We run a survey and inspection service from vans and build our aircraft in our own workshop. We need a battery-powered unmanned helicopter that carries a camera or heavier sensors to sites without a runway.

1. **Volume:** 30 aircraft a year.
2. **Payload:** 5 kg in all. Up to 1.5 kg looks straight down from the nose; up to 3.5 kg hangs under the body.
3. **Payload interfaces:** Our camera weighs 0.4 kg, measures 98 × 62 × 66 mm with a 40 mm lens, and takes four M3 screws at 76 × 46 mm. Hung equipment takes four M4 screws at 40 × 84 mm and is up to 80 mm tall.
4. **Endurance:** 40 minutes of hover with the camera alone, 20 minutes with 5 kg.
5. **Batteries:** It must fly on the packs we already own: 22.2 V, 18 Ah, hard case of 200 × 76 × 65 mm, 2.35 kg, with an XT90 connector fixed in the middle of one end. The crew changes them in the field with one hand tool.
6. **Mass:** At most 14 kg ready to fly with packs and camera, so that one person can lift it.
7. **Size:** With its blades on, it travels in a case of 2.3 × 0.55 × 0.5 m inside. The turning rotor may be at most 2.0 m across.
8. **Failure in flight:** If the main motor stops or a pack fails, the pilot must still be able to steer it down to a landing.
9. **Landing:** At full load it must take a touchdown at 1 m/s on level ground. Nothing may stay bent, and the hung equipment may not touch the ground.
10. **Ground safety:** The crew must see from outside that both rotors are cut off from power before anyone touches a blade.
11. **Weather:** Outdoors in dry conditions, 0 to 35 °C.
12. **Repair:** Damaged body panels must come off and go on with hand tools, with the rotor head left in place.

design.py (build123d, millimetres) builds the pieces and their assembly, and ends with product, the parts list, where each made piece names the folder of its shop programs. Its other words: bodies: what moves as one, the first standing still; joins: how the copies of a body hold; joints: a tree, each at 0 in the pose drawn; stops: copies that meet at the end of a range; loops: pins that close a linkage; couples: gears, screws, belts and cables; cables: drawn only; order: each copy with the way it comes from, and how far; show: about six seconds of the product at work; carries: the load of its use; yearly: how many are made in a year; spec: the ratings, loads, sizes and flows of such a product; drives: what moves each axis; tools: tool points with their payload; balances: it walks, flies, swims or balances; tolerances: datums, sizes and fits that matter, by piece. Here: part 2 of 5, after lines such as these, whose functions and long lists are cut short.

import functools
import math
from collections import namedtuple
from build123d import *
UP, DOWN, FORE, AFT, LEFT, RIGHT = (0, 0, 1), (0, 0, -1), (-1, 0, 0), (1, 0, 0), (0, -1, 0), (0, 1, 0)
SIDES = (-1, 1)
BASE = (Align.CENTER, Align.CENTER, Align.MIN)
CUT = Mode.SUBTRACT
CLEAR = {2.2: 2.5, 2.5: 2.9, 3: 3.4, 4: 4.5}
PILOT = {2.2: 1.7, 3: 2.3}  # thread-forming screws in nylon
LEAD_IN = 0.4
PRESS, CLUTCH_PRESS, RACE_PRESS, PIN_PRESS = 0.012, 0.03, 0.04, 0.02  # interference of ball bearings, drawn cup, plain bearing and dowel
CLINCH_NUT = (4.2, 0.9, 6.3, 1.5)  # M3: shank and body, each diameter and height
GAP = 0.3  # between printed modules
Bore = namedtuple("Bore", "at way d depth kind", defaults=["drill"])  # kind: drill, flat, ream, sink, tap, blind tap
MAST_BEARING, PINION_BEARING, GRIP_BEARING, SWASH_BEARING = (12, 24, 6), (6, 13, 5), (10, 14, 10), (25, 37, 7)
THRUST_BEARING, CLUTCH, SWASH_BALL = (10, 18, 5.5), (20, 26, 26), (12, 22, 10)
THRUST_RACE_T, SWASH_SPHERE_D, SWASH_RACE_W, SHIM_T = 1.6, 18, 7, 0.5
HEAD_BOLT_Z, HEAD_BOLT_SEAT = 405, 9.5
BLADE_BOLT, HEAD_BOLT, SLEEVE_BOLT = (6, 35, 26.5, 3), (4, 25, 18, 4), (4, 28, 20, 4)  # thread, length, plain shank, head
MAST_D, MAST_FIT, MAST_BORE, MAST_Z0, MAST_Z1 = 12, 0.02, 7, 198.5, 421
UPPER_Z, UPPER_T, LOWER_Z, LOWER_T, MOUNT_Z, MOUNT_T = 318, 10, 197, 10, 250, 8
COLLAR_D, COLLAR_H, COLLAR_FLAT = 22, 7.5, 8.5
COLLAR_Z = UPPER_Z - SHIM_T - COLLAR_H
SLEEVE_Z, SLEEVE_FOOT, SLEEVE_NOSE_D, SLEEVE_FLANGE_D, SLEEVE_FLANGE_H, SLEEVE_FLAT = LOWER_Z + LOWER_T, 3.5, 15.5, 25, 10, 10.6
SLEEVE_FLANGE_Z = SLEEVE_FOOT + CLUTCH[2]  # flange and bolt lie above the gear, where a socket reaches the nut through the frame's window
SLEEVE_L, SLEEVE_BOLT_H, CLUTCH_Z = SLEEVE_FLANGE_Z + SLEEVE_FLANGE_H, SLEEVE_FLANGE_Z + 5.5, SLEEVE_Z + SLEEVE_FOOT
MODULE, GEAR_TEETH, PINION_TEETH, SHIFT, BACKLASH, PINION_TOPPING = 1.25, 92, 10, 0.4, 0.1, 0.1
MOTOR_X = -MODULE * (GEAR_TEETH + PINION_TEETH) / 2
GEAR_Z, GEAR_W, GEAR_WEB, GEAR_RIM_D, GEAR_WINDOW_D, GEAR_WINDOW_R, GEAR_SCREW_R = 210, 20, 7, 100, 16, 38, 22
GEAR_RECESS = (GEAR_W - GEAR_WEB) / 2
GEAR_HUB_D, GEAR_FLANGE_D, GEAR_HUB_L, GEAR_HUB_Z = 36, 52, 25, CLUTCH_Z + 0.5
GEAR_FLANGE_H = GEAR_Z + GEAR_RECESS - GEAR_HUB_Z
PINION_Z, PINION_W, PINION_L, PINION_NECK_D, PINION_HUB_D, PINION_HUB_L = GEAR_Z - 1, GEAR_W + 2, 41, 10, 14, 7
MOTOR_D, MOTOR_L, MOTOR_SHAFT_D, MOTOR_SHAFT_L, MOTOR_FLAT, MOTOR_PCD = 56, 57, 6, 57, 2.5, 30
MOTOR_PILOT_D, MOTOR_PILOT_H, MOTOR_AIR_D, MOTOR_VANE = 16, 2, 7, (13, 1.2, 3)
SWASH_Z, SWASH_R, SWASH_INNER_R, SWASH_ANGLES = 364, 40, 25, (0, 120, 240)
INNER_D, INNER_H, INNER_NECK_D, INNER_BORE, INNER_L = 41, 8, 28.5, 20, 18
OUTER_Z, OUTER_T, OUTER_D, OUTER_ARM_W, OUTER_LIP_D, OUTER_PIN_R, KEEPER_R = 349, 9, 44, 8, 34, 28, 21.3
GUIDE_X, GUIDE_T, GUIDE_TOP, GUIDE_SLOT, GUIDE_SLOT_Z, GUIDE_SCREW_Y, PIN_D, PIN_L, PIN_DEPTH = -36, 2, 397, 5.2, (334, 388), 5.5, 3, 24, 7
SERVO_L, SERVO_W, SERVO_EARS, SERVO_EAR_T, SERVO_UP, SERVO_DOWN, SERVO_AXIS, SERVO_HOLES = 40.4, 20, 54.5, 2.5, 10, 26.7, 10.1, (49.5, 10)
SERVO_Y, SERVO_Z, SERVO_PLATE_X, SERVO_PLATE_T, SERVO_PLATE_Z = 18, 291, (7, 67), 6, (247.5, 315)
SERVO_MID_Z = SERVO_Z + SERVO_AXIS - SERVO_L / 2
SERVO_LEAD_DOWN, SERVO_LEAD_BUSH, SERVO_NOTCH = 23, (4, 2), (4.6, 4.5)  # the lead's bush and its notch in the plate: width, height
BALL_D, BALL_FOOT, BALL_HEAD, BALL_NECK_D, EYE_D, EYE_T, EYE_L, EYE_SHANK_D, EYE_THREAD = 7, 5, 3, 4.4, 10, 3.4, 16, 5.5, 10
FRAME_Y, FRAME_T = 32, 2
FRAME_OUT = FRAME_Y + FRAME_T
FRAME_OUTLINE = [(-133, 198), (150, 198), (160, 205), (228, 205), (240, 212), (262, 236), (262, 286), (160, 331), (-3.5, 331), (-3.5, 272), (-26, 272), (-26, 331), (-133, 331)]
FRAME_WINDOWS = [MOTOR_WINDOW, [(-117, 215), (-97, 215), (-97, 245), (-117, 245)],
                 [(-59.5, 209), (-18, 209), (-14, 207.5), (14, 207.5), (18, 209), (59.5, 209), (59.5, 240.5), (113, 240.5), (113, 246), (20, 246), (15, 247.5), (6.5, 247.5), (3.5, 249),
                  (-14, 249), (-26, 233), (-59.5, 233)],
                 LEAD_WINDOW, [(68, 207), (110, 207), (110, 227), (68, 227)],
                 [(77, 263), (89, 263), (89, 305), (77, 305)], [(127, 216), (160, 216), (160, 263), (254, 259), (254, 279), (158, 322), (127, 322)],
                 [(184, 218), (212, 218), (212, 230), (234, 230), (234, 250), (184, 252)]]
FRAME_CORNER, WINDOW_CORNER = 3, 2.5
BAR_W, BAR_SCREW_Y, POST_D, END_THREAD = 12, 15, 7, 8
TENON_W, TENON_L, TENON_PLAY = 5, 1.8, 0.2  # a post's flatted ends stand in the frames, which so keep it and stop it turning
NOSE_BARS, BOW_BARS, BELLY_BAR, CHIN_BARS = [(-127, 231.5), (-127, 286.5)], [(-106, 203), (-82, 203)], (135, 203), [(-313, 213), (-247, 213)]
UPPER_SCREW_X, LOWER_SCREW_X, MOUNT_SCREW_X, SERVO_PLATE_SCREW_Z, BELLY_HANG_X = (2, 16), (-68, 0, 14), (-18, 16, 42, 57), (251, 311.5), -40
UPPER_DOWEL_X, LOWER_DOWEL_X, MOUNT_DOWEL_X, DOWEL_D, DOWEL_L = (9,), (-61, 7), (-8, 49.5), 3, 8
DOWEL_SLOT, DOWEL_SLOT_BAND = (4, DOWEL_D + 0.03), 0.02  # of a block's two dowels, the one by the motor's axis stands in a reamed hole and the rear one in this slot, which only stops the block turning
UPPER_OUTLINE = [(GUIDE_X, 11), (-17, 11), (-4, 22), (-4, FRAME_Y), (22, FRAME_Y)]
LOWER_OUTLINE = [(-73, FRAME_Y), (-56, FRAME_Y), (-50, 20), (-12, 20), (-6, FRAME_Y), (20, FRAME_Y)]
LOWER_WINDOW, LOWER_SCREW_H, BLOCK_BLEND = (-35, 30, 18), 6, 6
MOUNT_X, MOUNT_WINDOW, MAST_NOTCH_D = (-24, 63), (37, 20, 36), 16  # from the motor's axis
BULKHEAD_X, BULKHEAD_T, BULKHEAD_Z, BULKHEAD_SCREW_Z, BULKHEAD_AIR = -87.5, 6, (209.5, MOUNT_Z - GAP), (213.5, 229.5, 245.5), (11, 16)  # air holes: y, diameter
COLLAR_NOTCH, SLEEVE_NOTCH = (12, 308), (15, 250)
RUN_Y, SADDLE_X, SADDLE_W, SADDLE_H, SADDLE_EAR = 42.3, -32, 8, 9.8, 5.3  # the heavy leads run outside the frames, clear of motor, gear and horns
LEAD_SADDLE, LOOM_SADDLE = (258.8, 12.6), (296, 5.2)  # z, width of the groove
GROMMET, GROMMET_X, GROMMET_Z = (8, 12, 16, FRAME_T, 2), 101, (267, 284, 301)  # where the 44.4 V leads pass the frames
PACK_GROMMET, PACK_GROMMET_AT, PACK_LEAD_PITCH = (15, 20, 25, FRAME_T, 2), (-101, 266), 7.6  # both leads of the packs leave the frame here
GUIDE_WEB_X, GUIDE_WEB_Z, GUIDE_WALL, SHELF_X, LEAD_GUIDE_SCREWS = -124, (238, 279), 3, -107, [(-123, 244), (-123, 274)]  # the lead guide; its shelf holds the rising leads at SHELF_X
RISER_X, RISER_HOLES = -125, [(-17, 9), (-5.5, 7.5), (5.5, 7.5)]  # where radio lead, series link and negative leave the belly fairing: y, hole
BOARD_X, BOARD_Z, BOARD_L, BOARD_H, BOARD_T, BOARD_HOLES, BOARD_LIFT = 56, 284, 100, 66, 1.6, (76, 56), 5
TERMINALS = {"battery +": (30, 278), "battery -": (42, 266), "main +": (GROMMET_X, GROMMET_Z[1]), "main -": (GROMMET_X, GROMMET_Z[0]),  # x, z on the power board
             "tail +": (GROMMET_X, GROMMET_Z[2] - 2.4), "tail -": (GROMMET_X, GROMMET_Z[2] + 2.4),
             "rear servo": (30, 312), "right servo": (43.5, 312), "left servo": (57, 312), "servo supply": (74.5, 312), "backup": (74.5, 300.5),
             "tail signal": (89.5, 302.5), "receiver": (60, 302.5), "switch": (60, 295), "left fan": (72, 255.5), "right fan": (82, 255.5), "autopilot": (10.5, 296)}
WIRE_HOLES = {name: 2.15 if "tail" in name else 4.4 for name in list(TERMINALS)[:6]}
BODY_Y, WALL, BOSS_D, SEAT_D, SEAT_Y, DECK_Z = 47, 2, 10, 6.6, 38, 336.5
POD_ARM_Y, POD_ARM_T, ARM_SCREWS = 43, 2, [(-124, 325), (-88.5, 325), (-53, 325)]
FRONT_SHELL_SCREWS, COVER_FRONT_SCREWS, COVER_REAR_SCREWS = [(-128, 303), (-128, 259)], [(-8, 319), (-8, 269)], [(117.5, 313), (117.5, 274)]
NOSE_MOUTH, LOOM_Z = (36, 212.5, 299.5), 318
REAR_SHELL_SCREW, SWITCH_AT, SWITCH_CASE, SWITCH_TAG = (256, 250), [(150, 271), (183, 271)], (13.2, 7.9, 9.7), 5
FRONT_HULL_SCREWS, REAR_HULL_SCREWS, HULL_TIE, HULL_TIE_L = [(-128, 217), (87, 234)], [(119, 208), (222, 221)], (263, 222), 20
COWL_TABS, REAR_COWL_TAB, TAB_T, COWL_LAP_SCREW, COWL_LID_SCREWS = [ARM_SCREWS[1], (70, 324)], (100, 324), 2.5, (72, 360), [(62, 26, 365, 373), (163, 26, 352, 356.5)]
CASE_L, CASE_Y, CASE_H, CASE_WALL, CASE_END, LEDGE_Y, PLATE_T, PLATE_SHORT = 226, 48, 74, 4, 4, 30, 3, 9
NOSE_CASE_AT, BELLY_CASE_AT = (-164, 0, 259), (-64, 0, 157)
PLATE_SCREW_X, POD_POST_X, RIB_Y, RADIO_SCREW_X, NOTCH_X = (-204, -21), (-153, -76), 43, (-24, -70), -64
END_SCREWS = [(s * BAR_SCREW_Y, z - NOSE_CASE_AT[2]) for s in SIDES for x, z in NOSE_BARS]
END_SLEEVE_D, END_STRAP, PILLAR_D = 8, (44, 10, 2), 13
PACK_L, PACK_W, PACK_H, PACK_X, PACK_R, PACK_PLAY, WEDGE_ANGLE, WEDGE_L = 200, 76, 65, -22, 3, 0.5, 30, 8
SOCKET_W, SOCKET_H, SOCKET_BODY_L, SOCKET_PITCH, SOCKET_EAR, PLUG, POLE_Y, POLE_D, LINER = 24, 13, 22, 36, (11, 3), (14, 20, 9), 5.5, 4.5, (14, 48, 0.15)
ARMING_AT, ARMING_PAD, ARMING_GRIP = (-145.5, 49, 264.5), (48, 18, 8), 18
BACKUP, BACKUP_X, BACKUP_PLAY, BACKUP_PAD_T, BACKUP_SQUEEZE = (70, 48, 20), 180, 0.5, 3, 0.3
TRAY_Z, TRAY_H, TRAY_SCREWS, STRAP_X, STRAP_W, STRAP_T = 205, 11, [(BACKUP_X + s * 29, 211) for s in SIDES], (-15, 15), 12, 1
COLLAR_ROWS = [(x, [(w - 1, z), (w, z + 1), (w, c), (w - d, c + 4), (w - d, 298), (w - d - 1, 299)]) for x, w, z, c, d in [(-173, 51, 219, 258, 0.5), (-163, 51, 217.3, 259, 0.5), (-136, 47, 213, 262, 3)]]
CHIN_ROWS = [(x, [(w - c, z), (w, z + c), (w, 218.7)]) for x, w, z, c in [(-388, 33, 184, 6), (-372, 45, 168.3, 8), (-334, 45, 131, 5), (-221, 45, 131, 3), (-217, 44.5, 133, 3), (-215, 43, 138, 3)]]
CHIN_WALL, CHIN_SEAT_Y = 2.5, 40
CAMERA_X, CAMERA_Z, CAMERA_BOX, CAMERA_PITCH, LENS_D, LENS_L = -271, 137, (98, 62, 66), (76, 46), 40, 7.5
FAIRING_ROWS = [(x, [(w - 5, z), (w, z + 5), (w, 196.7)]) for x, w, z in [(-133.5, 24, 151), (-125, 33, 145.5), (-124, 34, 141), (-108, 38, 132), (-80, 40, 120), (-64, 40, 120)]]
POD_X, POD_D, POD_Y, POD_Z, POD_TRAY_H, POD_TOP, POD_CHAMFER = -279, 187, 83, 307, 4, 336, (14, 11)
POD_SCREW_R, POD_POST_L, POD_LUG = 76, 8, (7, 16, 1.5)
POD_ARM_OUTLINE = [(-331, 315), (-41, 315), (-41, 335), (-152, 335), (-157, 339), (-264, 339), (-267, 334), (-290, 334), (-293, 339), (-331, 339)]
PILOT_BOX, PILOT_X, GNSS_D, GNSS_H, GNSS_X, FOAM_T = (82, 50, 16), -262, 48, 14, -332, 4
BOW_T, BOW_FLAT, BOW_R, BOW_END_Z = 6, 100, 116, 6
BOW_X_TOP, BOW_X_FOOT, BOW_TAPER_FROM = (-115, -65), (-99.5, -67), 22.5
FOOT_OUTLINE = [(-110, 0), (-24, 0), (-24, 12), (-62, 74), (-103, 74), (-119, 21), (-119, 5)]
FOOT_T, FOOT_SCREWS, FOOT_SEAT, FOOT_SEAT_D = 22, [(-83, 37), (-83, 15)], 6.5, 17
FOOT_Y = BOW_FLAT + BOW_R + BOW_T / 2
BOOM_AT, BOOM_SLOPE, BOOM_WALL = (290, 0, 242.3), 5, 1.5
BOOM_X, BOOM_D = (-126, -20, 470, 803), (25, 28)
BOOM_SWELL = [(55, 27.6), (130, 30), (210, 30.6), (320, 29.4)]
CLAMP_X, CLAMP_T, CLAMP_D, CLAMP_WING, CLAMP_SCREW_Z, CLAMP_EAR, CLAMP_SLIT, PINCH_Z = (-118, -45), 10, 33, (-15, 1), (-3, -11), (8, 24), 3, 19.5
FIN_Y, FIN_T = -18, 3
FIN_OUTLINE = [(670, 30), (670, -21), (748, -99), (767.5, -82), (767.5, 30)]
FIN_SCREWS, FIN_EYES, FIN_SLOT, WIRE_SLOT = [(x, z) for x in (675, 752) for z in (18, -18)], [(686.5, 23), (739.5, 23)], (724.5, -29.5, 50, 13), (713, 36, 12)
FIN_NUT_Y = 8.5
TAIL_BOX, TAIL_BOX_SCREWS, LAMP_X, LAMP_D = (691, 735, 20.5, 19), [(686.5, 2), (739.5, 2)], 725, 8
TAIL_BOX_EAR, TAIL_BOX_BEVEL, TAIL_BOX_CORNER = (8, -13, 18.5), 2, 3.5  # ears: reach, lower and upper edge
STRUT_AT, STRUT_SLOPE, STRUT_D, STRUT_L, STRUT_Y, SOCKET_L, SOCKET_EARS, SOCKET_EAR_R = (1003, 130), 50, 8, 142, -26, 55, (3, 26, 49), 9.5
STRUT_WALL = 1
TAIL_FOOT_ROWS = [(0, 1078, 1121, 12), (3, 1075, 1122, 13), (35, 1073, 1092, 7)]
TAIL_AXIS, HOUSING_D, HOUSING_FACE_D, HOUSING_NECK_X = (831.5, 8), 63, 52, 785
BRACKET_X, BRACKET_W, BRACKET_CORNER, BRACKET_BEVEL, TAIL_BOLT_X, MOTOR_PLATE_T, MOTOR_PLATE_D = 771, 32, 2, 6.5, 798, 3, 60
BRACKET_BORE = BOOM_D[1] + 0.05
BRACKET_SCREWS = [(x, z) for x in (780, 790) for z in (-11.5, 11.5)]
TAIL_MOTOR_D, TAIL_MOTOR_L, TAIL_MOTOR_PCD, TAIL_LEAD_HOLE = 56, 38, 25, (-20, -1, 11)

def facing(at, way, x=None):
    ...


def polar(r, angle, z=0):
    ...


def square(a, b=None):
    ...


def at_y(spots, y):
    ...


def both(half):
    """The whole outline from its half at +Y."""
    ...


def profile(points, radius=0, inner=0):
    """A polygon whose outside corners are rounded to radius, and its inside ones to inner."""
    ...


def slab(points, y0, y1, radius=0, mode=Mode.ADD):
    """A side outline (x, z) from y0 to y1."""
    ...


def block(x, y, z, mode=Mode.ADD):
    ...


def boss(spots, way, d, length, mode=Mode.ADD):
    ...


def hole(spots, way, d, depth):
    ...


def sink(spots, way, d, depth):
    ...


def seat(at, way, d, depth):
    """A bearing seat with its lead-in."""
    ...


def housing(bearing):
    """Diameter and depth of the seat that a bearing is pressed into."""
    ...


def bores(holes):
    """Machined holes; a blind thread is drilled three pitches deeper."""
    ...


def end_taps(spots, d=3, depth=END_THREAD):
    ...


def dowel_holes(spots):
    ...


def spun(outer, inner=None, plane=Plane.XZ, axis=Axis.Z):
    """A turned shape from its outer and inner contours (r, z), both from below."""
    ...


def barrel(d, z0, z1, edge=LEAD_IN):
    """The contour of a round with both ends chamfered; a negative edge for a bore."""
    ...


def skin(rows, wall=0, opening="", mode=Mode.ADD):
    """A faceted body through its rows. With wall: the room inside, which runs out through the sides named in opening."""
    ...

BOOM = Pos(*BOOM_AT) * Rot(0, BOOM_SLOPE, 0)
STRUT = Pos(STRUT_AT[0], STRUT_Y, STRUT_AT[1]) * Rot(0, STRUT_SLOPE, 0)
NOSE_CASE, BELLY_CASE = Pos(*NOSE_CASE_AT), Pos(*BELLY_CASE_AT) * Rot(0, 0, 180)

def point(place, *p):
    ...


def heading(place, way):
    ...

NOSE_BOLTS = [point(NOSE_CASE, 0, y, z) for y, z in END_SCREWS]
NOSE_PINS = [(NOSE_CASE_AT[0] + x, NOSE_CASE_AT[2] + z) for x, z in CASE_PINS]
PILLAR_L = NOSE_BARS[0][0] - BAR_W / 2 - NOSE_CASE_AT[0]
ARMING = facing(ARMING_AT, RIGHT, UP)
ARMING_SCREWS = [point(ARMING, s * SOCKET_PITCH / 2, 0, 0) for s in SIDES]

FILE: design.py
def make_nose_collar():
    x, _, z = NOSE_CASE_AT
    with BuildPart() as collar:
        skin(COLLAR_ROWS)
        skin([(x - 1, [(45, 225), (45, 293)]), (COLLAR_ROWS[2][0] + 0.1, [(41, 216), (41, 296)])], mode=CUT)
        block((x - 10, x), (-CASE_Y - 0.1, CASE_Y + 0.1), (z - CASE_H / 2 - 0.2, z + CASE_H / 2 + 0.2), CUT)
        boss(NOSE_BOLTS, AFT, PILLAR_D, PILLAR_L)
        for _, y, h in NOSE_BOLTS:  # webs from the pillars to roof and floor
            slab([(x, h), (COLLAR_ROWS[2][0], h), (COLLAR_ROWS[2][0], 298 if h > z else 214.5), (x, 298 if h > z else 219)], y - 1.5, y + 1.5)
        hole(NOSE_BOLTS, AFT, END_SLEEVE_D + GAP, PILLAR_L)
        with Locations(ARMING * Pos(0, 0, -ARMING_PAD[2])):  # seat of the arming socket
            Box(*ARMING_PAD, align=BASE)
            Box(SOCKET_W + GAP, SOCKET_H + GAP, 3 * ARMING_PAD[2], mode=CUT)
        hole(ARMING_SCREWS, LEFT, PILOT[3], ARMING_PAD[2])
        for s in SIDES:
            hole(at_y(NOSE_PINS, s * CASE_Y), (0, s, 0), CLEAR[3], 5)
            hole(at_y(NOSE_PINS, s * (CASE_Y + 2)), (0, s, 0), SEAT_D, 5)
    return collar.part


FAIRING_BOLTS = [point(BELLY_CASE, 0, y, z) for y, z in END_SCREWS]


def make_belly_fairing():
    end = BELLY_CASE_AT[0]
    with BuildPart() as room:
        skin(FAIRING_ROWS[:2] + FAIRING_ROWS[3:], WALL, "top rear")
        for x, y, z in FAIRING_BOLTS:
            block((end - 9, end + 1), (y - math.copysign(5, y), math.copysign(45, y)), (z - 5, z + 5), CUT)
        block((FAIRING_ROWS[0][0], BOW_X_TOP[0]), (-45, 45), (LOWER_Z - 4, LOWER_Z + 1), CUT)  # a deck keeps the leads off the bow's edge
    with BuildPart() as fairing:
        skin(FAIRING_ROWS)
        add(room.part, mode=CUT)
        block((BOW_X_TOP[0] - 4, end), (-45, 45), (LOWER_Z - BOW_T - 0.5, LOWER_Z), CUT)
        hole(FAIRING_BOLTS, FORE, 5, 9)
        hole([(end - 14, 0, 115)], UP, 9, 12)  # radio lead
        for y, d in RISER_HOLES:
            hole([(RISER_X, y, LOWER_Z)], DOWN, d, 5)
    return fairing.part


CAMERA_SCREWS = [(CAMERA_X + x, y) for x, y in square(*CAMERA_PITCH)]
CHIN_Z = CHIN_ROWS[2][1][0][1]


def make_chin_box():
    with BuildPart() as room:
        skin(CHIN_ROWS[:-2] + [(CHIN_ROWS[-1][0] - 1, CHIN_ROWS[3][1])], CHIN_WALL, "top")
        for s in SIDES:
            hole(at_y(CHIN_BARS, s * FRAME_Y), (0, s, 0), 17, 20)
        hole([(x, y, CAMERA_Z) for x, y in CAMERA_SCREWS], DOWN, 12, 10)
    with BuildPart() as box:
        skin(CHIN_ROWS)
        add(room.part, mode=CUT)
        for s in SIDES:
            hole(at_y(CHIN_BARS, s * FRAME_Y), (0, s, 0), CLEAR[4], 20)
            hole(at_y([(x, z - 1) for x, z in CHIN_BARS], s * CHIN_SEAT_Y), (0, s, 0), 10.5, 20)
        hole([(CAMERA_X, 0, CHIN_Z)], UP, LENS_D + 1, CHIN_WALL)
        hole([(x, y, CHIN_Z) for x, y in CAMERA_SCREWS], UP, CLEAR[3], 10)
        hole([(x, y, CHIN_Z) for x, y in CAMERA_SCREWS], UP, SEAT_D, 2)
    return box.part


POD_SCREWS = [(POD_X + x, y) for x, y, _ in (polar(POD_SCREW_R, 30 + 60 * k) for k in range(6))]
POD_POSTS = [(NOSE_CASE_AT[0] + x, s * (RIB_Y - 1)) for x in POD_POST_X for s in SIDES]
POD_SEAM = POD_Z + POD_TRAY_H


def pod_shape(contour, half):
    with BuildPart(mode=Mode.PRIVATE) as pod:
        spun(contour)
        block((-POD_D, POD_D), (-half, half), (0, 500), Mode.INTERSECT)
    return Pos(POD_X, 0, 0) * pod.part


def make_pod_tray():
    r = POD_D / 2
    with BuildPart() as tray:
        add(pod_shape([(r - 4, POD_Z), (r, POD_SEAM)], POD_Y))
        add(pod_shape([(r - 5, POD_Z + WALL), (r - 3, POD_SEAM)], POD_Y - WALL), mode=CUT)
        boss([(x, y, POD_Z) for x, y in POD_SCREWS], UP, 9, POD_TRAY_H + 1)
        with BuildSketch(Plane.XY.offset(POD_Z)):  # lug under the nose
            with Locations((POD_X - r + 5 + POD_LUG[0] / 2, 0)):
                RectangleRounded(*POD_LUG[:2], 2)
        extrude(amount=-POD_LUG[2])
        for s in SIDES:
            for x in (POD_X - 22, POD_X + 22):  # cradles under the arms
                y = s * (POD_ARM_Y + POD_ARM_T / 2)
                block((x - 5, x + 5), (y - 3.5, y + 3.5), (POD_Z, POD_ARM_OUTLINE[0][1]))
        hole([(x, y, POD_Z) for x, y in POD_SCREWS], UP, 4, 6)
        hole([(x, y, POD_Z) for x, y in POD_POSTS], UP, CLEAR[3], WALL)
        hole([(NOSE_CASE_AT[0] + NOTCH_X, PACK_W / 2 + 2, POD_Z)], UP, 8, WALL)
    return tray.part


def make_pod_lid():
    r, (wide, high) = POD_D / 2, POD_CHAMFER
    with BuildPart() as lid:
        add(pod_shape([(r, POD_SEAM), (r, POD_TOP - high), (r - wide, POD_TOP)], POD_Y))
        with BuildPart(mode=Mode.PRIVATE) as room:
            add(pod_shape([(r - WALL, POD_SEAM), (r - WALL, POD_TOP - high - 1), (r - wide - 0.7, POD_TOP - WALL)], POD_Y - WALL))
            hole([(x, y, POD_SEAM + 1) for x, y in POD_SCREWS], UP, 7, 30)
        add(room.part, mode=CUT)
        hole([(x, y, POD_SEAM) for x, y in POD_SCREWS], UP, CLEAR[3], 30)
        for s in SIDES:  # the arms stand through slots, and the lid bridges their notches
            y = (s * (POD_ARM_Y - GAP), s * (POD_ARM_Y + POD_ARM_T + GAP))
            block((POD_ARM_OUTLINE[0][0] - GAP, POD_ARM_OUTLINE[7][0] + GAP), y, (POD_SEAM, POD_TOP), CUT)
            block((POD_ARM_OUTLINE[6][0] - GAP, POD_X + r), y, (POD_SEAM, POD_TOP), CUT)
        block((POD_X + r - 6, POD_X + r), (-6, 6), (POD_SEAM, LOOM_Z + 5), CUT)
    return lid.part


def pod_arm_flat():
    with BuildSketch() as flat:
        add(profile(POD_ARM_OUTLINE, 1.5))
        with Locations(*ARM_SCREWS):
            Circle(CLEAR[3] / 2, mode=CUT)
    return flat.sketch


def pad_flat(length, width):
    with BuildSketch() as flat:
        RectangleRounded(length, width, 5)
    return flat.sketch


def make_autopilot_pad():
    with BuildPart() as pad:
        extrude(pad_flat(*PILOT_BOX[:2]), amount=FOAM_T)
    return pad.part


def make_backup_pad():
    with BuildPart() as pad:
        extrude(pad_flat(*BACKUP[:2]), amount=BACKUP_PAD_T)
    return pad.part


TRAY_ROOM = [size + 2 * BACKUP_PLAY for size in BACKUP[:2]]


def make_backup_tray():
    with BuildPart() as tray:
        with BuildSketch(Plane.XY.offset(TRAY_Z)):
            with Locations((BACKUP_X, 0)):
                RectangleRounded(TRAY_ROOM[0] + 2 * WALL, 2 * FRAME_Y, 2)
        extrude(amount=TRAY_H)
        with BuildSketch(Plane.XY.offset(TRAY_Z + WALL)):
            with Locations((BACKUP_X, 0)):
                RectangleRounded(*TRAY_ROOM, 2)
        extrude(amount=TRAY_H, mode=CUT)
        for s in SIDES:
            for x in STRAP_X:
                block((BACKUP_X + x - STRAP_W / 2 - 0.5, BACKUP_X + x + STRAP_W / 2 + 0.5), (s * BACKUP[1] / 2, s * (BACKUP[1] / 2 + 3)), (TRAY_Z, TRAY_Z + TRAY_H), CUT)
            hole(at_y(TRAY_SCREWS, s * FRAME_Y), (0, -s, 0), 4, 5.5)
    return tray.part


def make_pod_arm():
    with BuildPart() as arm:
        extrude(pod_arm_flat(), amount=POD_ARM_T)
    return arm.part


PLUS_Y, PACK_LEAD_Z = 8, [PACK_GROMMET_AT[1] + s * PACK_LEAD_PITCH / 2 for s in SIDES]


def saddle(width):
    """Leads snap into its groove."""
    half = width / 2 + 1.5
    with BuildPart() as part:
        with BuildSketch(Plane.YZ):
            add(profile([(-half, 0), (half + 7.5, 0), (half + 7.5, TAB_T), (half, TAB_T), (half, SADDLE_H), (1 - half, SADDLE_H), (-half, SADDLE_H - 1.3)]))
            with Locations((0, RUN_Y - FRAME_OUT)):
                SlotOverall(width, 5, mode=CUT)
        extrude(amount=SADDLE_W / 2, both=True)
        hole([(0, width / 2 + SADDLE_EAR, 0)], UP, CLEAR[3], TAB_T)
    return part.part


def make_lead_guide():
    (z0, z1), web = GUIDE_WEB_Z, (GUIDE_WEB_X, GUIDE_WEB_X + GUIDE_WALL)
    with BuildPart() as guide:  # holds the leads of the packs clear of bars, bow and frames
        block(web, (-FRAME_Y, FRAME_Y), (z0, z1))
        block((GUIDE_WEB_X, SHELF_X + 7), (-FRAME_Y, FRAME_Y), (z0, z0 + GUIDE_WALL))
        for s in SIDES:
            boss(at_y(LEAD_GUIDE_SCREWS, s * FRAME_Y), (0, -s, 0), 8, 11)
            hole(at_y(LEAD_GUIDE_SCREWS, s * FRAME_Y), (0, -s, 0), PILOT[3], 9)
        for y, d in RISER_HOLES:
            hole([(SHELF_X, y, z0)], UP, d, GUIDE_WALL)
        hole([(GUIDE_WEB_X, -POLE_Y, NOSE_CASE_AT[2]), (GUIDE_WEB_X, PLUS_Y, PACK_LEAD_Z[1])], AFT, RISER_HOLES[-1][1], GUIDE_WALL)
    return guide.part


def make_lead_saddle():
    return saddle(LEAD_SADDLE[1])


def make_loom_saddle():
    return saddle(LOOM_SADDLE[1])


# ---------------------------------------------------------------- landing gear

BOW_ARC_Z = LOWER_Z - BOW_T - BOW_R
BOW_SCREWS = [(x, s * BAR_SCREW_Y) for x, z in BOW_BARS for s in SIDES]


def bow_edges(angle):
    """Front and rear edge at that angle round the shoulder."""
    share = max(angle - BOW_TAPER_FROM, 0) / (90 - BOW_TAPER_FROM)
    return [a + (b - a) * share for a, b in zip(BOW_X_TOP, BOW_X_FOOT)]


def bow_section(angle):
    x0, x1 = bow_edges(angle)
    corner = lambda x, r: (x, BOW_FLAT + r * math.sin(math.radians(angle)), BOW_ARC_Z + r * math.cos(math.radians(angle)))
    return Face(Wire.make_polygon([corner(x0, BOW_R), corner(x1, BOW_R), corner(x1, BOW_R + BOW_T), corner(x0, BOW_R + BOW_T)]))


def make_bow():
    with BuildPart() as bow:
        block(BOW_X_TOP, (0, BOW_FLAT), (LOWER_Z - BOW_T, LOWER_Z))
        revolve(bow_section(0), Axis((0, BOW_FLAT, BOW_ARC_Z), FORE), BOW_TAPER_FROM)
        loft([bow_section(BOW_TAPER_FROM + (90 - BOW_TAPER_FROM) * k / 8) for k in range(9)])
        block(BOW_X_FOOT, (FOOT_Y - BOW_T / 2, FOOT_Y + BOW_T / 2), (BOW_END_Z, BOW_ARC_Z))
        hole(at_y(FOOT_SCREWS, FOOT_Y - BOW_T), RIGHT, CLEAR[4], 2 * BOW_T)
        mirror(about=Plane.XZ)
        hole([(x, y, LOWER_Z) for x, y in BOW_SCREWS], DOWN, CLEAR[4], BOW_T)
    return bow.part


def make_main_foot():
    with BuildPart() as foot:
        slab(FOOT_OUTLINE, -FOOT_T / 2, FOOT_T / 2, 3)
        chamfer([e for f in foot.faces().filter_by(Axis.Y) for e in f.edges()], 1.5)
        block((BOW_X_FOOT[0] - GAP, BOW_X_FOOT[1] + GAP), (-BOW_T / 2 - 0.15, BOW_T / 2 + 0.15), (BOW_END_Z, 80), CUT)
        slab([(-61, -1), (-32, -1), (-32, 11), (-61, 57)], -FOOT_T / 2 + 3, FOOT_T / 2 - 3, mode=CUT)  # hollow heel
        hole(at_y(FOOT_SCREWS, -FOOT_T), RIGHT, CLEAR[4], 2 * FOOT_T)
        for s in SIDES:
            hole(at_y(FOOT_SCREWS, s * FOOT_SEAT), (0, s, 0), FOOT_SEAT_D - 4, FOOT_T)
            sink(at_y(FOOT_SCREWS, s * FOOT_T / 2), (0, -s, 0), FOOT_SEAT_D, 2)
    return foot.part


# ---------------------------------------------------------------- tail

FIN_OUT = FIN_Y - FIN_T
SOCKET_SCREWS = [point(BOOM.inverse() * STRUT, x, 0, s * SOCKET_EAR_R)[::2] for x in SOCKET_EARS for s in SIDES]
FIN_TAPS = [Bore((x, z, FIN_T), DOWN, 2.5, FIN_T, "tap") for x, z in SOCKET_SCREWS + TAIL_BOX_SCREWS]
BOOM_PIN_X = CLAMP_X[0]


def wire_slot(y0, y1, lip=0):
    with BuildSketch(Plane.XZ.offset(-y0), mode=Mode.PRIVATE) as slot:
        with Locations((WIRE_SLOT[0], 0)):
            SlotOverall(WIRE_SLOT[1] - lip, WIRE_SLOT[2] - 1.5 * lip)
    extrude(slot.sketch, amount=y1 - y0, dir=RIGHT, mode=CUT)


def make_boom():
    with BuildPart() as boom:
        for wall, mode in ((0, Mode.ADD), (BOOM_WALL, CUT)):
            root, tail = (d / 2 - wall for d in BOOM_D)
            with BuildSketch():
                with BuildLine():
                    Spline((BOOM_X[1], root), *[(x, d / 2 - wall) for x, d in BOOM_SWELL], (BOOM_X[2], tail), tangents=((1, 0), (1, 0)))
                    Polyline((BOOM_X[2], tail), (BOOM_X[3], tail), (BOOM_X[3], 0), (BOOM_X[0], 0), (BOOM_X[0], root), (BOOM_X[1], root))
                make_face()
            revolve(axis=Axis.X, mode=mode)
        wire_slot(-20, 0)
        hole([(TAIL_BOLT_X, -20, 0)], RIGHT, 4.1, 40)
        hole([(BOOM_PIN_X, 0, 0)], DOWN, 3.1, 20)
    return boom.part


def fin_flat():
    with BuildSketch() as flat:
        add(profile(FIN_OUTLINE, 4))
        with Locations(*FIN_SCREWS):
            Circle(CLEAR[3] / 2, mode=CUT)
        with Locations(*FIN_EYES):
            Circle(2.5, mode=CUT)
        with Locations(FIN_SLOT[:2]):
            SlotOverall(*FIN_SLOT[2:], mode=CUT)
        with Locations((WIRE_SLOT[0], 0)):
            SlotOverall(*WIRE_SLOT[1:], mode=CUT)
    return flat.sketch


def make_fin():
    with BuildPart() as fin:
        extrude(fin_flat(), amount=FIN_T)
        bores(FIN_TAPS)
    return fin.part


def tail_clamp_half():
    (x0, z), (x1, _) = FIN_SCREWS[0], FIN_SCREWS[-1]
    half = [(x0 - 4.5, z + 4.5), (x0 + 5, z + 4.5), (x0 + 9, z - 1), (x1 - 9, z - 1), (x1 - 5, z + 4.5), (x1 + 5, z + 4.5)]
    with BuildPart() as clamp:
        slab(both(half), 0.6, -FIN_Y, 2)
        hole([(x0 - 10, 0, 0)], AFT, BOOM_D[1], 100)
        hole(at_y(FIN_SCREWS, 0), RIGHT, CLEAR[3], -FIN_Y)
    return clamp.part


def make_tail_clamp():
    with BuildPart() as clamp:
        mirror(tail_clamp_half(), about=Plane.XZ)
        wire_slot(FIN_Y, 0, 2)  # narrower than those of boom and fin, so that the leads touch only nylon
        hole(at_y(TAIL_BOX_SCREWS, FIN_Y), RIGHT, 3.5, 2.5)
    return clamp.part


def make_tail_clamp_cap():
    with BuildPart() as cap:
        add(tail_clamp_half())
        for s in SIDES:
            block((FIN_OUTLINE[0][0], BRACKET_X), (FIN_NUT_Y, -FIN_Y), (s * BOOM_D[1] / 2, s * BOOM_D[1]), CUT)
    return cap.part


LAMP_Y = FIN_OUT - 7
TAIL_BOX_HOLES = [*[Bore(p, LEFT, CLEAR[2.5], WALL) for p in at_y(TAIL_BOX_SCREWS, FIN_OUT)], Bore((LAMP_X, LAMP_Y, -TAIL_BOX[2]), UP, 6, WALL)]


def tail_box_outlines():
    """Body, flange and pocket, on the face of the fin."""
    (x0, x1, z, _), (reach, low, high) = TAIL_BOX, TAIL_BOX_EAR
    with BuildSketch(mode=Mode.PRIVATE) as flange:
        add(profile([(x0 - reach, low), (x1 + reach, low), (x1 + reach, high), (x0 - reach, high)], 3))
        add(profile(both([(x0, z), (x1, z)])))
        fillet([v for v in flange.vertices() if min(abs(v.X - x0), abs(v.X - x1)) < 0.01 and abs(v.Y) < z - 0.01], 1.6)
    pocket = profile(both([(x0 + WALL, z - WALL), (x1 - WALL, z - WALL)]), TAIL_BOX_CORNER)
    return [Plane.XZ.offset(-FIN_OUT) * outline for outline in (profile(both([(x0, z), (x1, z)])), flange.sketch, pocket)]


def make_tail_box():
    body, flange, pocket = tail_box_outlines()
    with BuildPart() as box:  # the tail controller's heat sink: it sits on the fin in thermal paste, and the two shed its heat at 4 K a watt
        extrude(body, amount=TAIL_BOX[3], dir=LEFT)
        chamfer(box.edges().group_by(Axis.Y)[0], TAIL_BOX_BEVEL)
        extrude(flange, amount=WALL, dir=LEFT)
        extrude(pocket, amount=TAIL_BOX[3] - WALL, dir=LEFT, mode=CUT)
        bores(TAIL_BOX_HOLES)
    return box.part


def make_strut_socket():
    foot = FIN_OUT - STRUT_Y
    with BuildPart() as socket:
        boss([(-1, 0, 0)], AFT, STRUT_D + 5, SOCKET_L)
        block((-1, SOCKET_L - 1), (0, STRUT_D), (-STRUT_D / 2 - 2.5, STRUT_D / 2 + 2.5))
        with BuildSketch(Plane.XZ.offset(-foot)):
            with Locations(*[(x, 0) for x in SOCKET_EARS]):
                SlotCenterToCenter(2 * SOCKET_EAR_R, 7, rotation=90)
        extrude(amount=WALL)
        block((-2, SOCKET_L), (foot, 20), (-20, 20), CUT)
        hole([(SOCKET_L, 0, 0)], FORE, STRUT_D + 0.2, SOCKET_L - 2)
        hole([(x, foot, s * SOCKET_EAR_R) for x in SOCKET_EARS for s in SIDES], LEFT, CLEAR[2.5], WALL)
    return socket.part


def make_strut():
    with BuildPart() as strut:
        Cylinder(STRUT_D / 2, STRUT_L, align=BASE)
        Cylinder(STRUT_D / 2 - STRUT_WALL, STRUT_L, align=BASE, mode=CUT)
    return strut.part


def make_tail_foot():
    with BuildPart() as foot:
        for z, x0, x1, half in TAIL_FOOT_ROWS:
            with BuildSketch(Plane.XY.offset(z)):
                with Locations(((x0 + x1) / 2, STRUT_Y)):
                    RectangleRounded(x1 - x0, 2 * half, half - 2)
        loft(ruled=True)
        hole([point(STRUT, STRUT_L + 2, 0, 0)], heading(STRUT, FORE), STRUT_D + 0.2, 40)
    return foot.part


BRACKET_L = BOOM_X[3] - BRACKET_X
BRACKET_HOLES = [*[Bore((x, BRACKET_W / 2, z), LEFT, 2.5, 4, "blind tap") for x, z in BRACKET_SCREWS], Bore((TAIL_BOLT_X, -BRACKET_W / 2, 0), RIGHT, 4.1, BRACKET_W)]


def bracket_outline():
    with BuildSketch() as outline:
        RectangleRounded(BRACKET_W, BRACKET_W, BRACKET_CORNER)
    return outline.sketch


def bevelled(front, rear):
    """The side outline of the bracket and its plate."""
    return both([(front, BRACKET_W / 2 - BRACKET_BEVEL + front - BRACKET_X), (BRACKET_X + BRACKET_BEVEL, BRACKET_W / 2), (rear, BRACKET_W / 2)])


def make_tail_bracket():
    with BuildPart() as bracket:
        extrude(Plane.YZ.offset(BRACKET_X) * bracket_outline(), amount=BRACKET_L)
        slab(bevelled(BRACKET_X, BOOM_X[3]), -BRACKET_W, BRACKET_W, mode=Mode.INTERSECT)
        seat((BRACKET_X, 0, 0), AFT, BRACKET_BORE, BRACKET_L)
        bores(BRACKET_HOLES)
    return bracket.part


TAIL_MOTOR_SCREWS = [(TAIL_AXIS[0] + x, TAIL_AXIS[1] + z) for x, z, _ in (polar(TAIL_MOTOR_PCD / 2, 45 + 90 * k) for k in range(4))]


def motor_plate_flat():
    with BuildSketch() as flat:
        with Locations(TAIL_AXIS):
            Circle(MOTOR_PLATE_D / 2)
        add(profile(bevelled(BRACKET_X + 1, TAIL_AXIS[0]), 2))
        for spots, d in (([TAIL_AXIS], 10), (TAIL_MOTOR_SCREWS, CLEAR[3]), (BRACKET_SCREWS, CLEAR[2.5]), ([(TAIL_BOLT_X, 0)], CLEAR[4]),
                         ([(TAIL_AXIS[0] + TAIL_LEAD_HOLE[0], TAIL_AXIS[1] + TAIL_LEAD_HOLE[1])], TAIL_LEAD_HOLE[2])):
            with Locations(*spots):
                Circle(d / 2, mode=CUT)
    return flat.sketch

def make_motor_plate():
    with BuildPart() as plate:
        extrude(motor_plate_flat(), amount=MOTOR_PLATE_T)
    return plate.part


HOUSING_Y = -BRACKET_W / 2 - 3


def make_tail_housing():
    half, axis, face = BRACKET_W / 2, at_y([TAIL_AXIS], 0)[0], HOUSING_Y - 4
    with BuildPart() as housing:
        for d, wall, mode in ((HOUSING_D, 0, Mode.ADD), (HOUSING_D - 2 * WALL, WALL, CUT)):
            with Locations(facing((axis[0], face + wall, axis[2]), RIGHT)):
                Cone((HOUSING_FACE_D - wall) / 2, d / 2, 6 - wall / 2, align=BASE, mode=mode)
            boss([(axis[0], face + 6 + wall / 2, axis[2])], RIGHT, d, half - face - 6 - wall / 2, mode)
            if not wall:
                slab([(HOUSING_NECK_X, -half + 1), (axis[0] - 15, -half + 1), (axis[0] - 15, half + 3), (HOUSING_NECK_X + 11, half + 3), (HOUSING_NECK_X + 7, half), (HOUSING_NECK_X, half)], HOUSING_Y, -half)
        block((BRACKET_X, axis[0] - 15), (-half, half), (-half - 0.2, half + 0.2), CUT)
        hole([(TAIL_BOLT_X, HOUSING_Y - 5, 0)], RIGHT, CLEAR[4], 10)
        hole([(TAIL_BOLT_X, HOUSING_Y, 0)], LEFT, 9, 10)
    return housing.part


# ---------------------------------------------------------------- frame

UPPER_END = [(x, UPPER_T / 2) for x in UPPER_SCREW_X]
LOWER_END = [(x, LOWER_SCREW_H) for x in LOWER_SCREW_X]
MOUNT_END = [(x, MOUNT_T / 2) for x in MOUNT_SCREW_X]
LOWER_DOWELS, MOUNT_DOWELS, UPPER_DOWELS = ([(x, ends[0][1]) for x in spots] for spots, ends in ((LOWER_DOWEL_X, LOWER_END), (MOUNT_DOWEL_X, MOUNT_END), (UPPER_DOWEL_X, UPPER_END)))
BULKHEAD_END = [(BULKHEAD_T / 2, z) for z in BULKHEAD_SCREW_Z]
PLATE_END = [(SERVO_PLATE_T / 2, z) for z in SERVO_PLATE_SCREW_Z]
CLAMP_END = [(0, z) for z in CLAMP_SCREW_Z]
UPPER, LOWER, MOUNT, BULKHEAD = Pos(0, 0, UPPER_Z), Pos(0, 0, LOWER_Z), Pos(MOTOR_X, 0, MOUNT_Z), Pos(BULKHEAD_X, 0, 0)
SERVO_PLATES, CLAMPS = [Pos(x, 0, 0) for x in SERVO_PLATE_X], [BOOM * Pos(x, 0, 0) for x in CLAMP_X]
BLOCK_SCREWS = [point(place, x, 0, z)[::2] for place, spots in [(LOWER, LOWER_END), (MOUNT, MOUNT_END), (UPPER, UPPER_END), (BULKHEAD, BULKHEAD_END), *[(p, PLATE_END) for p in SERVO_PLATES], *[(p, CLAMP_END) for p in CLAMPS]] for x, z in spots]
FRAME_DOWELS = [point(place, x, 0, z)[::2] for place, spots in [(LOWER, LOWER_DOWELS), (MOUNT, MOUNT_DOWELS), (UPPER, UPPER_DOWELS)] for x, z in spots]
FRAME_SLOTS = [point(place, x, 0, z)[::2] for place, (x, z) in [(LOWER, LOWER_DOWELS[1]), (MOUNT, MOUNT_DOWELS[1])]]
GROMMETS = [(GROMMET_X, z) for z in GROMMET_Z]
FRAME_BARS = NOSE_BARS + BOW_BARS + [BELLY_BAR]
FRAME_POSTS = ARM_SCREWS + COVER_REAR_SCREWS[:1] + REAR_HULL_SCREWS[1:]
BOARD_SCREWS = [(BOARD_X + x, BOARD_Z + z) for x, z in square(*BOARD_HOLES)]
SADDLE_SCREWS = [(SADDLE_X, z + width / 2 + SADDLE_EAR) for z, width in (LEAD_SADDLE, LOOM_SADDLE)]
FRAME_NUTS = BOARD_SCREWS + SADDLE_SCREWS + FRONT_SHELL_SCREWS + FRONT_HULL_SCREWS + REAR_HULL_SCREWS[:1] + COVER_REAR_SCREWS[1:] + COWL_TABS[1:] + [REAR_COWL_TAB, REAR_SHELL_SCREW]
FRAME_HOLES = [Bore((x, z, FRAME_T), DOWN, CLINCH_NUT[0], FRAME_T) for x, z in FRAME_NUTS] + [Bore((x, z, FRAME_T), DOWN, DOWEL_D, FRAME_T, "ream") for x, z in FRAME_DOWELS if (x, z) not in FRAME_SLOTS]


def side_frame_flat():
    with BuildSketch() as flat:
        add(profile(FRAME_OUTLINE, FRAME_CORNER, 6))
        for window in FRAME_WINDOWS:
            add(profile(window, WINDOW_CORNER, WINDOW_CORNER), mode=CUT)
        with Locations(*BLOCK_SCREWS, *LEAD_GUIDE_SCREWS, *TRAY_SCREWS):
            Circle(CLEAR[3] / 2, mode=CUT)
        with BuildSketch(mode=Mode.PRIVATE) as mortise:
            Circle((POST_D + TENON_PLAY) / 2)
            Rectangle(2 * POST_D, TENON_W + TENON_PLAY, mode=Mode.INTERSECT)
        with Locations(*FRAME_POSTS):
            add(mortise.sketch, mode=CUT)
        with Locations(*FRAME_BARS):
            Circle(CLEAR[4] / 2, mode=CUT)
        with Locations(*GROMMETS):
            Circle(GROMMET[1] / 2, mode=CUT)
        with Locations(PACK_GROMMET_AT):
            Circle(PACK_GROMMET[1] / 2, mode=CUT)
    return flat.sketch


def make_side_frame():
    with BuildPart() as frame:
        extrude(side_frame_flat(), amount=FRAME_T)
        bores(FRAME_HOLES)
        with BuildSketch():
            with Locations(*FRAME_SLOTS):
                SlotOverall(*DOWEL_SLOT)
        extrude(amount=FRAME_T, mode=CUT)
    return frame.part


MAST_CLEAR_D, PINION_CLEAR_D = 21, 11
UPPER_HOLES = end_taps(UPPER_END) + dowel_holes(UPPER_DOWELS) + [Bore((GUIDE_X, s * GUIDE_SCREW_Y, UPPER_T / 2), AFT, 3, END_THREAD, "blind tap") for s in SIDES]
LOWER_HOLES = end_taps(LOWER_END) + dowel_holes(LOWER_DOWELS) + [Bore((BELLY_HANG_X, s * BAR_SCREW_Y, LOWER_T), DOWN, 4, LOWER_T, "tap") for s in SIDES]
MOTOR_SCREWS = [polar(MOTOR_PCD / 2, 45 + 90 * k)[:2] for k in range(4)]
MOTOR_AIR = [polar(MOTOR_PCD / 2, 90 * k)[:2] for k in range(4)]
MOUNT_HOLES = end_taps(MOUNT_END) + dowel_holes(MOUNT_DOWELS) + [Bore((x, y, MOUNT_T), DOWN, d, MOUNT_T) for spots, d in ((MOTOR_SCREWS, CLEAR[4]), (MOTOR_AIR, MOTOR_AIR_D)) for x, y in spots]
SERVO_SCREWS = [(y, SERVO_MID_Z + z) for z, y in square(*SERVO_HOLES)]
SERVO_PLATE_HOLES = end_taps(PLATE_END) + [Bore((0, s * SERVO_Y + y, z), AFT, 3, SERVO_PLATE_T, "tap") for s in SIDES for y, z in SERVO_SCREWS]
BAR_HOLES = end_taps([(0, 0)], 4, 10) + [Bore((0, s * BAR_SCREW_Y, BAR_W / 2), DOWN, 4, BAR_W, "tap") for s in SIDES]
BULKHEAD_HOLES = end_taps(BULKHEAD_END)
POST_END = FRAME_Y + TENON_L
POST_HOLES = [Bore((0, 0, s * POST_END), (0, 0, -s), 3, 10, "blind tap") for s in SIDES]
CLAMP_HOLES = end_taps(CLAMP_END) + [Bore((0, -CLAMP_EAR[0], PINCH_Z), RIGHT, CLEAR[3], CLAMP_EAR[0]), Bore((0, CLAMP_EAR[0], PINCH_Z), LEFT, 3, CLAMP_EAR[0] - CLAMP_SLIT / 2, "tap"),
                                     Bore((0, 0, CLAMP_WING[0] - 3), UP, 3, 6, "tap")]


def upper_block_outline():
    return profile(both(UPPER_OUTLINE), 1.5, BLOCK_BLEND)


def make_upper_block():
    with BuildPart() as part:
        extrude(upper_block_outline(), amount=UPPER_T)
        hole([(0, 0, 0)], UP, MAST_CLEAR_D, UPPER_T)
        seat((0, 0, 0), UP, *housing(MAST_BEARING))
        bores(UPPER_HOLES)
    return part.part


def lower_block_outline():
    with BuildSketch() as outline:
        add(profile(both(LOWER_OUTLINE), 1.5, BLOCK_BLEND))
        with Locations((LOWER_WINDOW[0], 0)):
            RectangleRounded(*LOWER_WINDOW[1:], BLOCK_BLEND, mode=CUT)
    return outline.sketch


def make_lower_block():
    with BuildPart() as part:
        extrude(lower_block_outline(), amount=LOWER_T)
        for x, clear, bearing in ((0, MAST_CLEAR_D, MAST_BEARING), (MOTOR_X, PINION_CLEAR_D, PINION_BEARING)):
            hole([(x, 0, 0)], UP, clear, LOWER_T)
            seat((x, 0, LOWER_T), DOWN, *housing(bearing))
        bores(LOWER_HOLES)
    return part.part


def motor_mount_outline():
    with BuildSketch() as outline:
        add(profile(both([(x, FRAME_Y) for x in MOUNT_X]), 1.5))
        with Locations((MOUNT_WINDOW[0], 0)):
            RectangleRounded(*MOUNT_WINDOW[1:], BLOCK_BLEND, mode=CUT)
        with Locations((-MOTOR_X, 0)):
            Circle(MAST_NOTCH_D / 2, mode=CUT)
    return outline.sketch


def make_motor_mount():
    with BuildPart() as part:
        extrude(motor_mount_outline(), amount=MOUNT_T)
        seat((0, 0, MOUNT_T), DOWN, MOTOR_PILOT_D, MOUNT_T)
        bores(MOUNT_HOLES)
    return part.part


BULKHEAD_AIR_AT = [(0, s * BULKHEAD_AIR[0], sum(BULKHEAD_Z) / 2) for s in SIDES]


def bulkhead_outline():
    return profile([(s * FRAME_Y, z) for s in SIDES for z in BULKHEAD_Z[::s]], 1)


def make_bulkhead():
    with BuildPart() as part:
        extrude(Plane.YZ * bulkhead_outline(), amount=BULKHEAD_T)
        hole(BULKHEAD_AIR_AT, AFT, BULKHEAD_AIR[1], BULKHEAD_T)
        bores(BULKHEAD_HOLES)
    return part.part


def servo_plate_outline():
    """Notched below for the clutch sleeve and above for the mast collar."""
    (z0, z1), (notch_y, notch_z) = SERVO_PLATE_Z, COLLAR_NOTCH
    half = [SLEEVE_NOTCH, (SLEEVE_NOTCH[0] + 6, z0), (FRAME_Y, z0), (FRAME_Y, z1), (notch_y + 5, z1), (notch_y - 2, notch_z + 0.5)]
    with BuildSketch() as outline:
        add(profile(half + [(-y, z) for y, z in half[::-1]], 1, BLOCK_BLEND))
        with Locations(*[(s * SERVO_Y, SERVO_MID_Z) for s in SIDES]):
            RectangleRounded(SERVO_W + 1, SERVO_L + 1, 2.2, mode=CUT)
        with Locations(*[(s * SERVO_Y, SERVO_MID_Z + (SERVO_L + 1) / 2) for s in SIDES]):
            SlotOverall(2 * SERVO_NOTCH[1], SERVO_NOTCH[0], rotation=90, mode=CUT)
    return outline.sketch


def make_servo_plate():
    with BuildPart() as part:
        extrude(Plane.YZ * servo_plate_outline(), amount=SERVO_PLATE_T)
        bores(SERVO_PLATE_HOLES)
    return part.part


def make_cross_bar():
    with BuildPart() as bar:
        Box(BAR_W, 2 * FRAME_Y, BAR_W)
        bores(BAR_HOLES)
    return bar.part


POST_CONTOUR = barrel(POST_D, -POST_END, POST_END)


def make_frame_post():
    with BuildPart() as post:
        spun(POST_CONTOUR)
        for i, j in square(2):
            block((-POST_D, POST_D), (i * TENON_W / 2, i * POST_D), (j * FRAME_Y, j * POST_END), CUT)
        bores(POST_HOLES)
    return post.part


def boom_clamp_outline():
    low, high = CLAMP_WING
    with BuildSketch() as outline:
        Circle(CLAMP_D / 2)
        add(profile([(-FRAME_Y, low), (-12, low), (-6, low - 3), (6, low - 3), (12, low), (FRAME_Y, low), (FRAME_Y, high), (-FRAME_Y, high)], 1, BLOCK_BLEND))
        with Locations((0, CLAMP_EAR[1] / 2)):
            RectangleRounded(2 * CLAMP_EAR[0], CLAMP_EAR[1], 1)
        fillet([v for v in outline.vertices() if abs(math.hypot(v.X, v.Y) - CLAMP_D / 2) < 0.01 and v.Y > high - 0.01], 3.5)
    return outline.sketch


def make_boom_clamp():
    with BuildPart() as clamp:
        extrude(Plane.YZ * boom_clamp_outline(), amount=CLAMP_T / 2, both=True)
        seat((CLAMP_T / 2, 0, 0), FORE, BOOM_D[0], CLAMP_T)
        block((-CLAMP_T, CLAMP_T), (-CLAMP_SLIT / 2, CLAMP_SLIT / 2), (0, CLAMP_EAR[1]), CUT)
        bores(CLAMP_HOLES)
    return clamp.part


def make_power_board():
    with BuildPart() as board:
        with BuildSketch():
            RectangleRounded(BOARD_L, BOARD_H, 3)
            with Locations(*square(*BOARD_HOLES)):
                Circle(1.6, mode=CUT)
            for name, d in WIRE_HOLES.items():
                with Locations((BOARD_X - TERMINALS[name][0], TERMINALS[name][1] - BOARD_Z)):
                    Circle(d / 2, mode=CUT)
        extrude(amount=BOARD_T)
    return board.part


# ---------------------------------------------------------------- main drive

CIRCLIP = {12: (11.5, 1, 1.8, 3.3, 1.7, 3.4, 3.3), 20: (19, 1.2, 2.6, 4, 2, 4, 3.6), 25: (23.9, 1.2, 3, 4.4, 2, 4, 4.2)}  # DIN 471: groove, thickness, width, lug, hole, lug width, gap
MAST_L = MAST_Z1 - MAST_Z0
MAST_GROOVE = (SLEEVE_Z - MAST_BEARING[2] - 1.1 - MAST_Z0, 1.1)
MAST_CONTOUR = barrel(MAST_D - MAST_FIT, 0, MAST_L, 0.6)
MAST_HOLES = [Bore(tuple(Vector(0, 0, z - MAST_Z0) - Vector(way) * MAST_D / 2), way, d, MAST_D + 1, kind)
              for z, way, d, kind in ((SLEEVE_Z + SLEEVE_BOLT_H, RIGHT, SLEEVE_BOLT[0], "ream"), (COLLAR_Z + COLLAR_H / 2, RIGHT, 3.1, "drill"), (HEAD_BOLT_Z, AFT, HEAD_BOLT[0], "ream"))]


def make_mast():
    with BuildPart() as mast:
        spun(MAST_CONTOUR, [(MAST_BORE / 2, 0), (MAST_BORE / 2, MAST_L)])
        groove(MAST_D, *MAST_GROOVE)
        bores(MAST_HOLES)
    return mast.part


COLLAR_CONTOURS = barrel(COLLAR_D, 0, COLLAR_H), barrel(MAST_D, 0, COLLAR_H, -LEAD_IN)
COLLAR_HOLES = [Bore((0, -COLLAR_FLAT, COLLAR_H / 2), RIGHT, 3.1, COLLAR_FLAT), Bore((0, COLLAR_D / 2, COLLAR_H / 2), LEFT, 3, COLLAR_D / 2 - 5, "tap")]


def make_mast_collar():
    with BuildPart() as collar:
        spun(*COLLAR_CONTOURS)
        block((-COLLAR_D, COLLAR_D), (-COLLAR_D, -COLLAR_FLAT), (0, COLLAR_H), CUT)
        bores(COLLAR_HOLES)
    return collar.part


SLEEVE_GROOVE, SLEEVE_BLEND = (SLEEVE_FOOT - 1.3, 1.3), 0.5
SLEEVE_CONTOURS = ([(SLEEVE_NOSE_D / 2, 0), (SLEEVE_NOSE_D / 2, 0.5), *barrel(CLUTCH[0], 0.5, 0)[:2], (CLUTCH[0] / 2, SLEEVE_FLANGE_Z - SLEEVE_BLEND),
                    (CLUTCH[0] / 2 + SLEEVE_BLEND, SLEEVE_FLANGE_Z), *barrel(SLEEVE_FLANGE_D, SLEEVE_FLANGE_Z, SLEEVE_L)],
                   barrel(MAST_D, 0, SLEEVE_L, -LEAD_IN))
SLEEVE_HOLES = [Bore((0, -SLEEVE_FLAT, SLEEVE_BOLT_H), RIGHT, SLEEVE_BOLT[0], 2 * SLEEVE_FLAT + 1, "ream")]


def groove(shaft_d, z, width):
    with BuildSketch(Plane.XY.offset(z), mode=Mode.PRIVATE) as ring:
        Circle(shaft_d / 2 + 0.1)
        Circle(CIRCLIP[shaft_d][0] / 2, mode=CUT)
    extrude(ring.sketch, amount=width, mode=CUT)


def make_clutch_sleeve():
    with BuildPart() as sleeve:
        spun(*SLEEVE_CONTOURS)
        groove(CLUTCH[0], *SLEEVE_GROOVE)
        for s in SIDES:
            block((-SLEEVE_FLANGE_D, SLEEVE_FLANGE_D), (s * SLEEVE_FLAT, s * SLEEVE_FLANGE_D), (SLEEVE_FLANGE_Z, SLEEVE_L), CUT)
        bores(SLEEVE_HOLES)
    return sleeve.part


GEAR_SCREWS = [polar(GEAR_SCREW_R, 30 + 60 * k)[:2] for k in range(6)]
GEAR_HUB_CONTOURS = ([*barrel(GEAR_FLANGE_D, 0, GEAR_FLANGE_H), ((GEAR_HUB_D - 0.04) / 2, GEAR_FLANGE_H), *barrel(GEAR_HUB_D - 0.04, 0, GEAR_HUB_L)[2:]], barrel(CLUTCH[1] - CLUTCH_PRESS, 0, GEAR_HUB_L, -LEAD_IN))
GEAR_HUB_HOLES = [Bore((x, y, 0), UP, 3, GEAR_FLANGE_H, "tap") for x, y in GEAR_SCREWS]
GEAR_WINDOWS = [polar(GEAR_WINDOW_R, 60 * k)[:2] for k in range(6)]


def make_gear_hub():
    with BuildPart() as hub:
        spun(*GEAR_HUB_CONTOURS)
        bores(GEAR_HUB_HOLES)
    return hub.part


def tip_d(teeth, shift, topping=0):
    return MODULE * (teeth + 2 + 2 * shift) - 2 * topping


def gear_outline(teeth, shift, topping=0):
    """Involute teeth of 20 degrees, the first on +X."""
    pressure, pitch = math.radians(20), MODULE * teeth / 2
    base, tip = pitch * math.cos(pressure), tip_d(teeth, shift, topping) / 2
    root, involute = pitch - (1.25 - shift) * MODULE, lambda a: math.tan(a) - a
    thick = MODULE * (math.pi / 2 + 2 * shift * math.tan(pressure)) - BACKLASH
    half = lambda r: math.degrees(thick / (2 * pitch) + involute(pressure) - involute(math.acos(min(base / r, 1))))
    start, edges = max(base, root), []
    for k in range(teeth):
        spot = lambda r, side, step=0: polar(r, 360 * (k + step) / teeth + side * half(r))
        for side in SIDES:
            edges.append(Edge.make_three_point_arc(*(spot(r, side) for r in (start, (start + tip) / 2, tip))))
            if start > root:
                edges.append(Edge.make_line(spot(root, side), spot(start, side)))
        edges += [Edge.make_line(spot(tip, -1), spot(tip, 1)), Edge.make_line(spot(root, 1), spot(root, -1, 1))]
    return Face(Wire(edges))


def make_main_gear():
    with BuildPart() as gear:
        extrude(gear_outline(GEAR_TEETH, -SHIFT), amount=GEAR_W, dir=UP)
        hole([(0, 0, 0), (0, 0, GEAR_W - GEAR_RECESS)], UP, GEAR_RIM_D, GEAR_RECESS)
        seat((0, 0, GEAR_RECESS), UP, GEAR_HUB_D, GEAR_WEB)
        hole([(x, y, 0) for x, y in GEAR_WINDOWS], UP, GEAR_WINDOW_D, GEAR_W)
        hole([(x, y, 0) for x, y in GEAR_SCREWS], UP, CLEAR[3], GEAR_W)
    return gear.part


PINION_HUB_Z = PINION_L - PINION_HUB_L
PINION_NECK = [(PINION_NECK_D / 2, PINION_W), (PINION_NECK_D / 2, PINION_HUB_Z), (PINION_HUB_D / 2, PINION_HUB_Z), *barrel(PINION_HUB_D, 0, PINION_L)[2:]]
PINION_HOLES = [Bore((-PINION_HUB_D / 2, 0, PINION_L - PINION_HUB_L / 2), AFT, 4, 4.8, "tap")]


def make_pinion():
    with BuildPart() as pinion:
        extrude(gear_outline(PINION_TEETH, SHIFT, PINION_TOPPING), amount=PINION_W, dir=UP)
        spun(PINION_NECK)
        seat((0, 0, PINION_L), DOWN, MOTOR_SHAFT_D, PINION_L)
        bores(PINION_HOLES)
    return pinion.part


# ---------------------------------------------------------------- swashplate and head

INNER_BEARING_Z = OUTER_Z - SWASH_Z
INNER_GROOVE = (INNER_BEARING_Z - 1.3, 1.3)
INNER_FLAT, JOURNAL_D, RACE_SEAT_D = SWASH_INNER_R - BALL_FOOT, SWASH_BEARING[0] + PRESS, SWASH_BALL[1] - RACE_PRESS
INNER_CONTOURS = ([*barrel(JOURNAL_D, -INNER_L, 0)[:2], (JOURNAL_D / 2, INNER_BEARING_Z + SWASH_BEARING[2]), (INNER_NECK_D / 2, INNER_BEARING_Z + SWASH_BEARING[2]),
                   (INNER_NECK_D / 2, -INNER_H / 2), *barrel(INNER_D, -INNER_H / 2, INNER_H / 2)],
                  [(INNER_BORE / 2, -INNER_L), (INNER_BORE / 2, -SWASH_RACE_W / 2), (RACE_SEAT_D / 2, -SWASH_RACE_W / 2), *barrel(RACE_SEAT_D, 0, INNER_H / 2, -LEAD_IN)[2:]])
INNER_HOLES = [Bore((0, s * INNER_FLAT, 0), (0, -s, 0), 3, 5, "blind tap") for s in SIDES]


def make_swash_inner_ring():
    with BuildPart() as ring:
        spun(*INNER_CONTOURS)
        groove(SWASH_BEARING[0], *INNER_GROOVE)
        for s in SIDES:
            block((-INNER_D, INNER_D), (s * INNER_FLAT, s * INNER_D), (-INNER_H / 2, INNER_H / 2), CUT)
        bores(INNER_HOLES)
    return ring.part
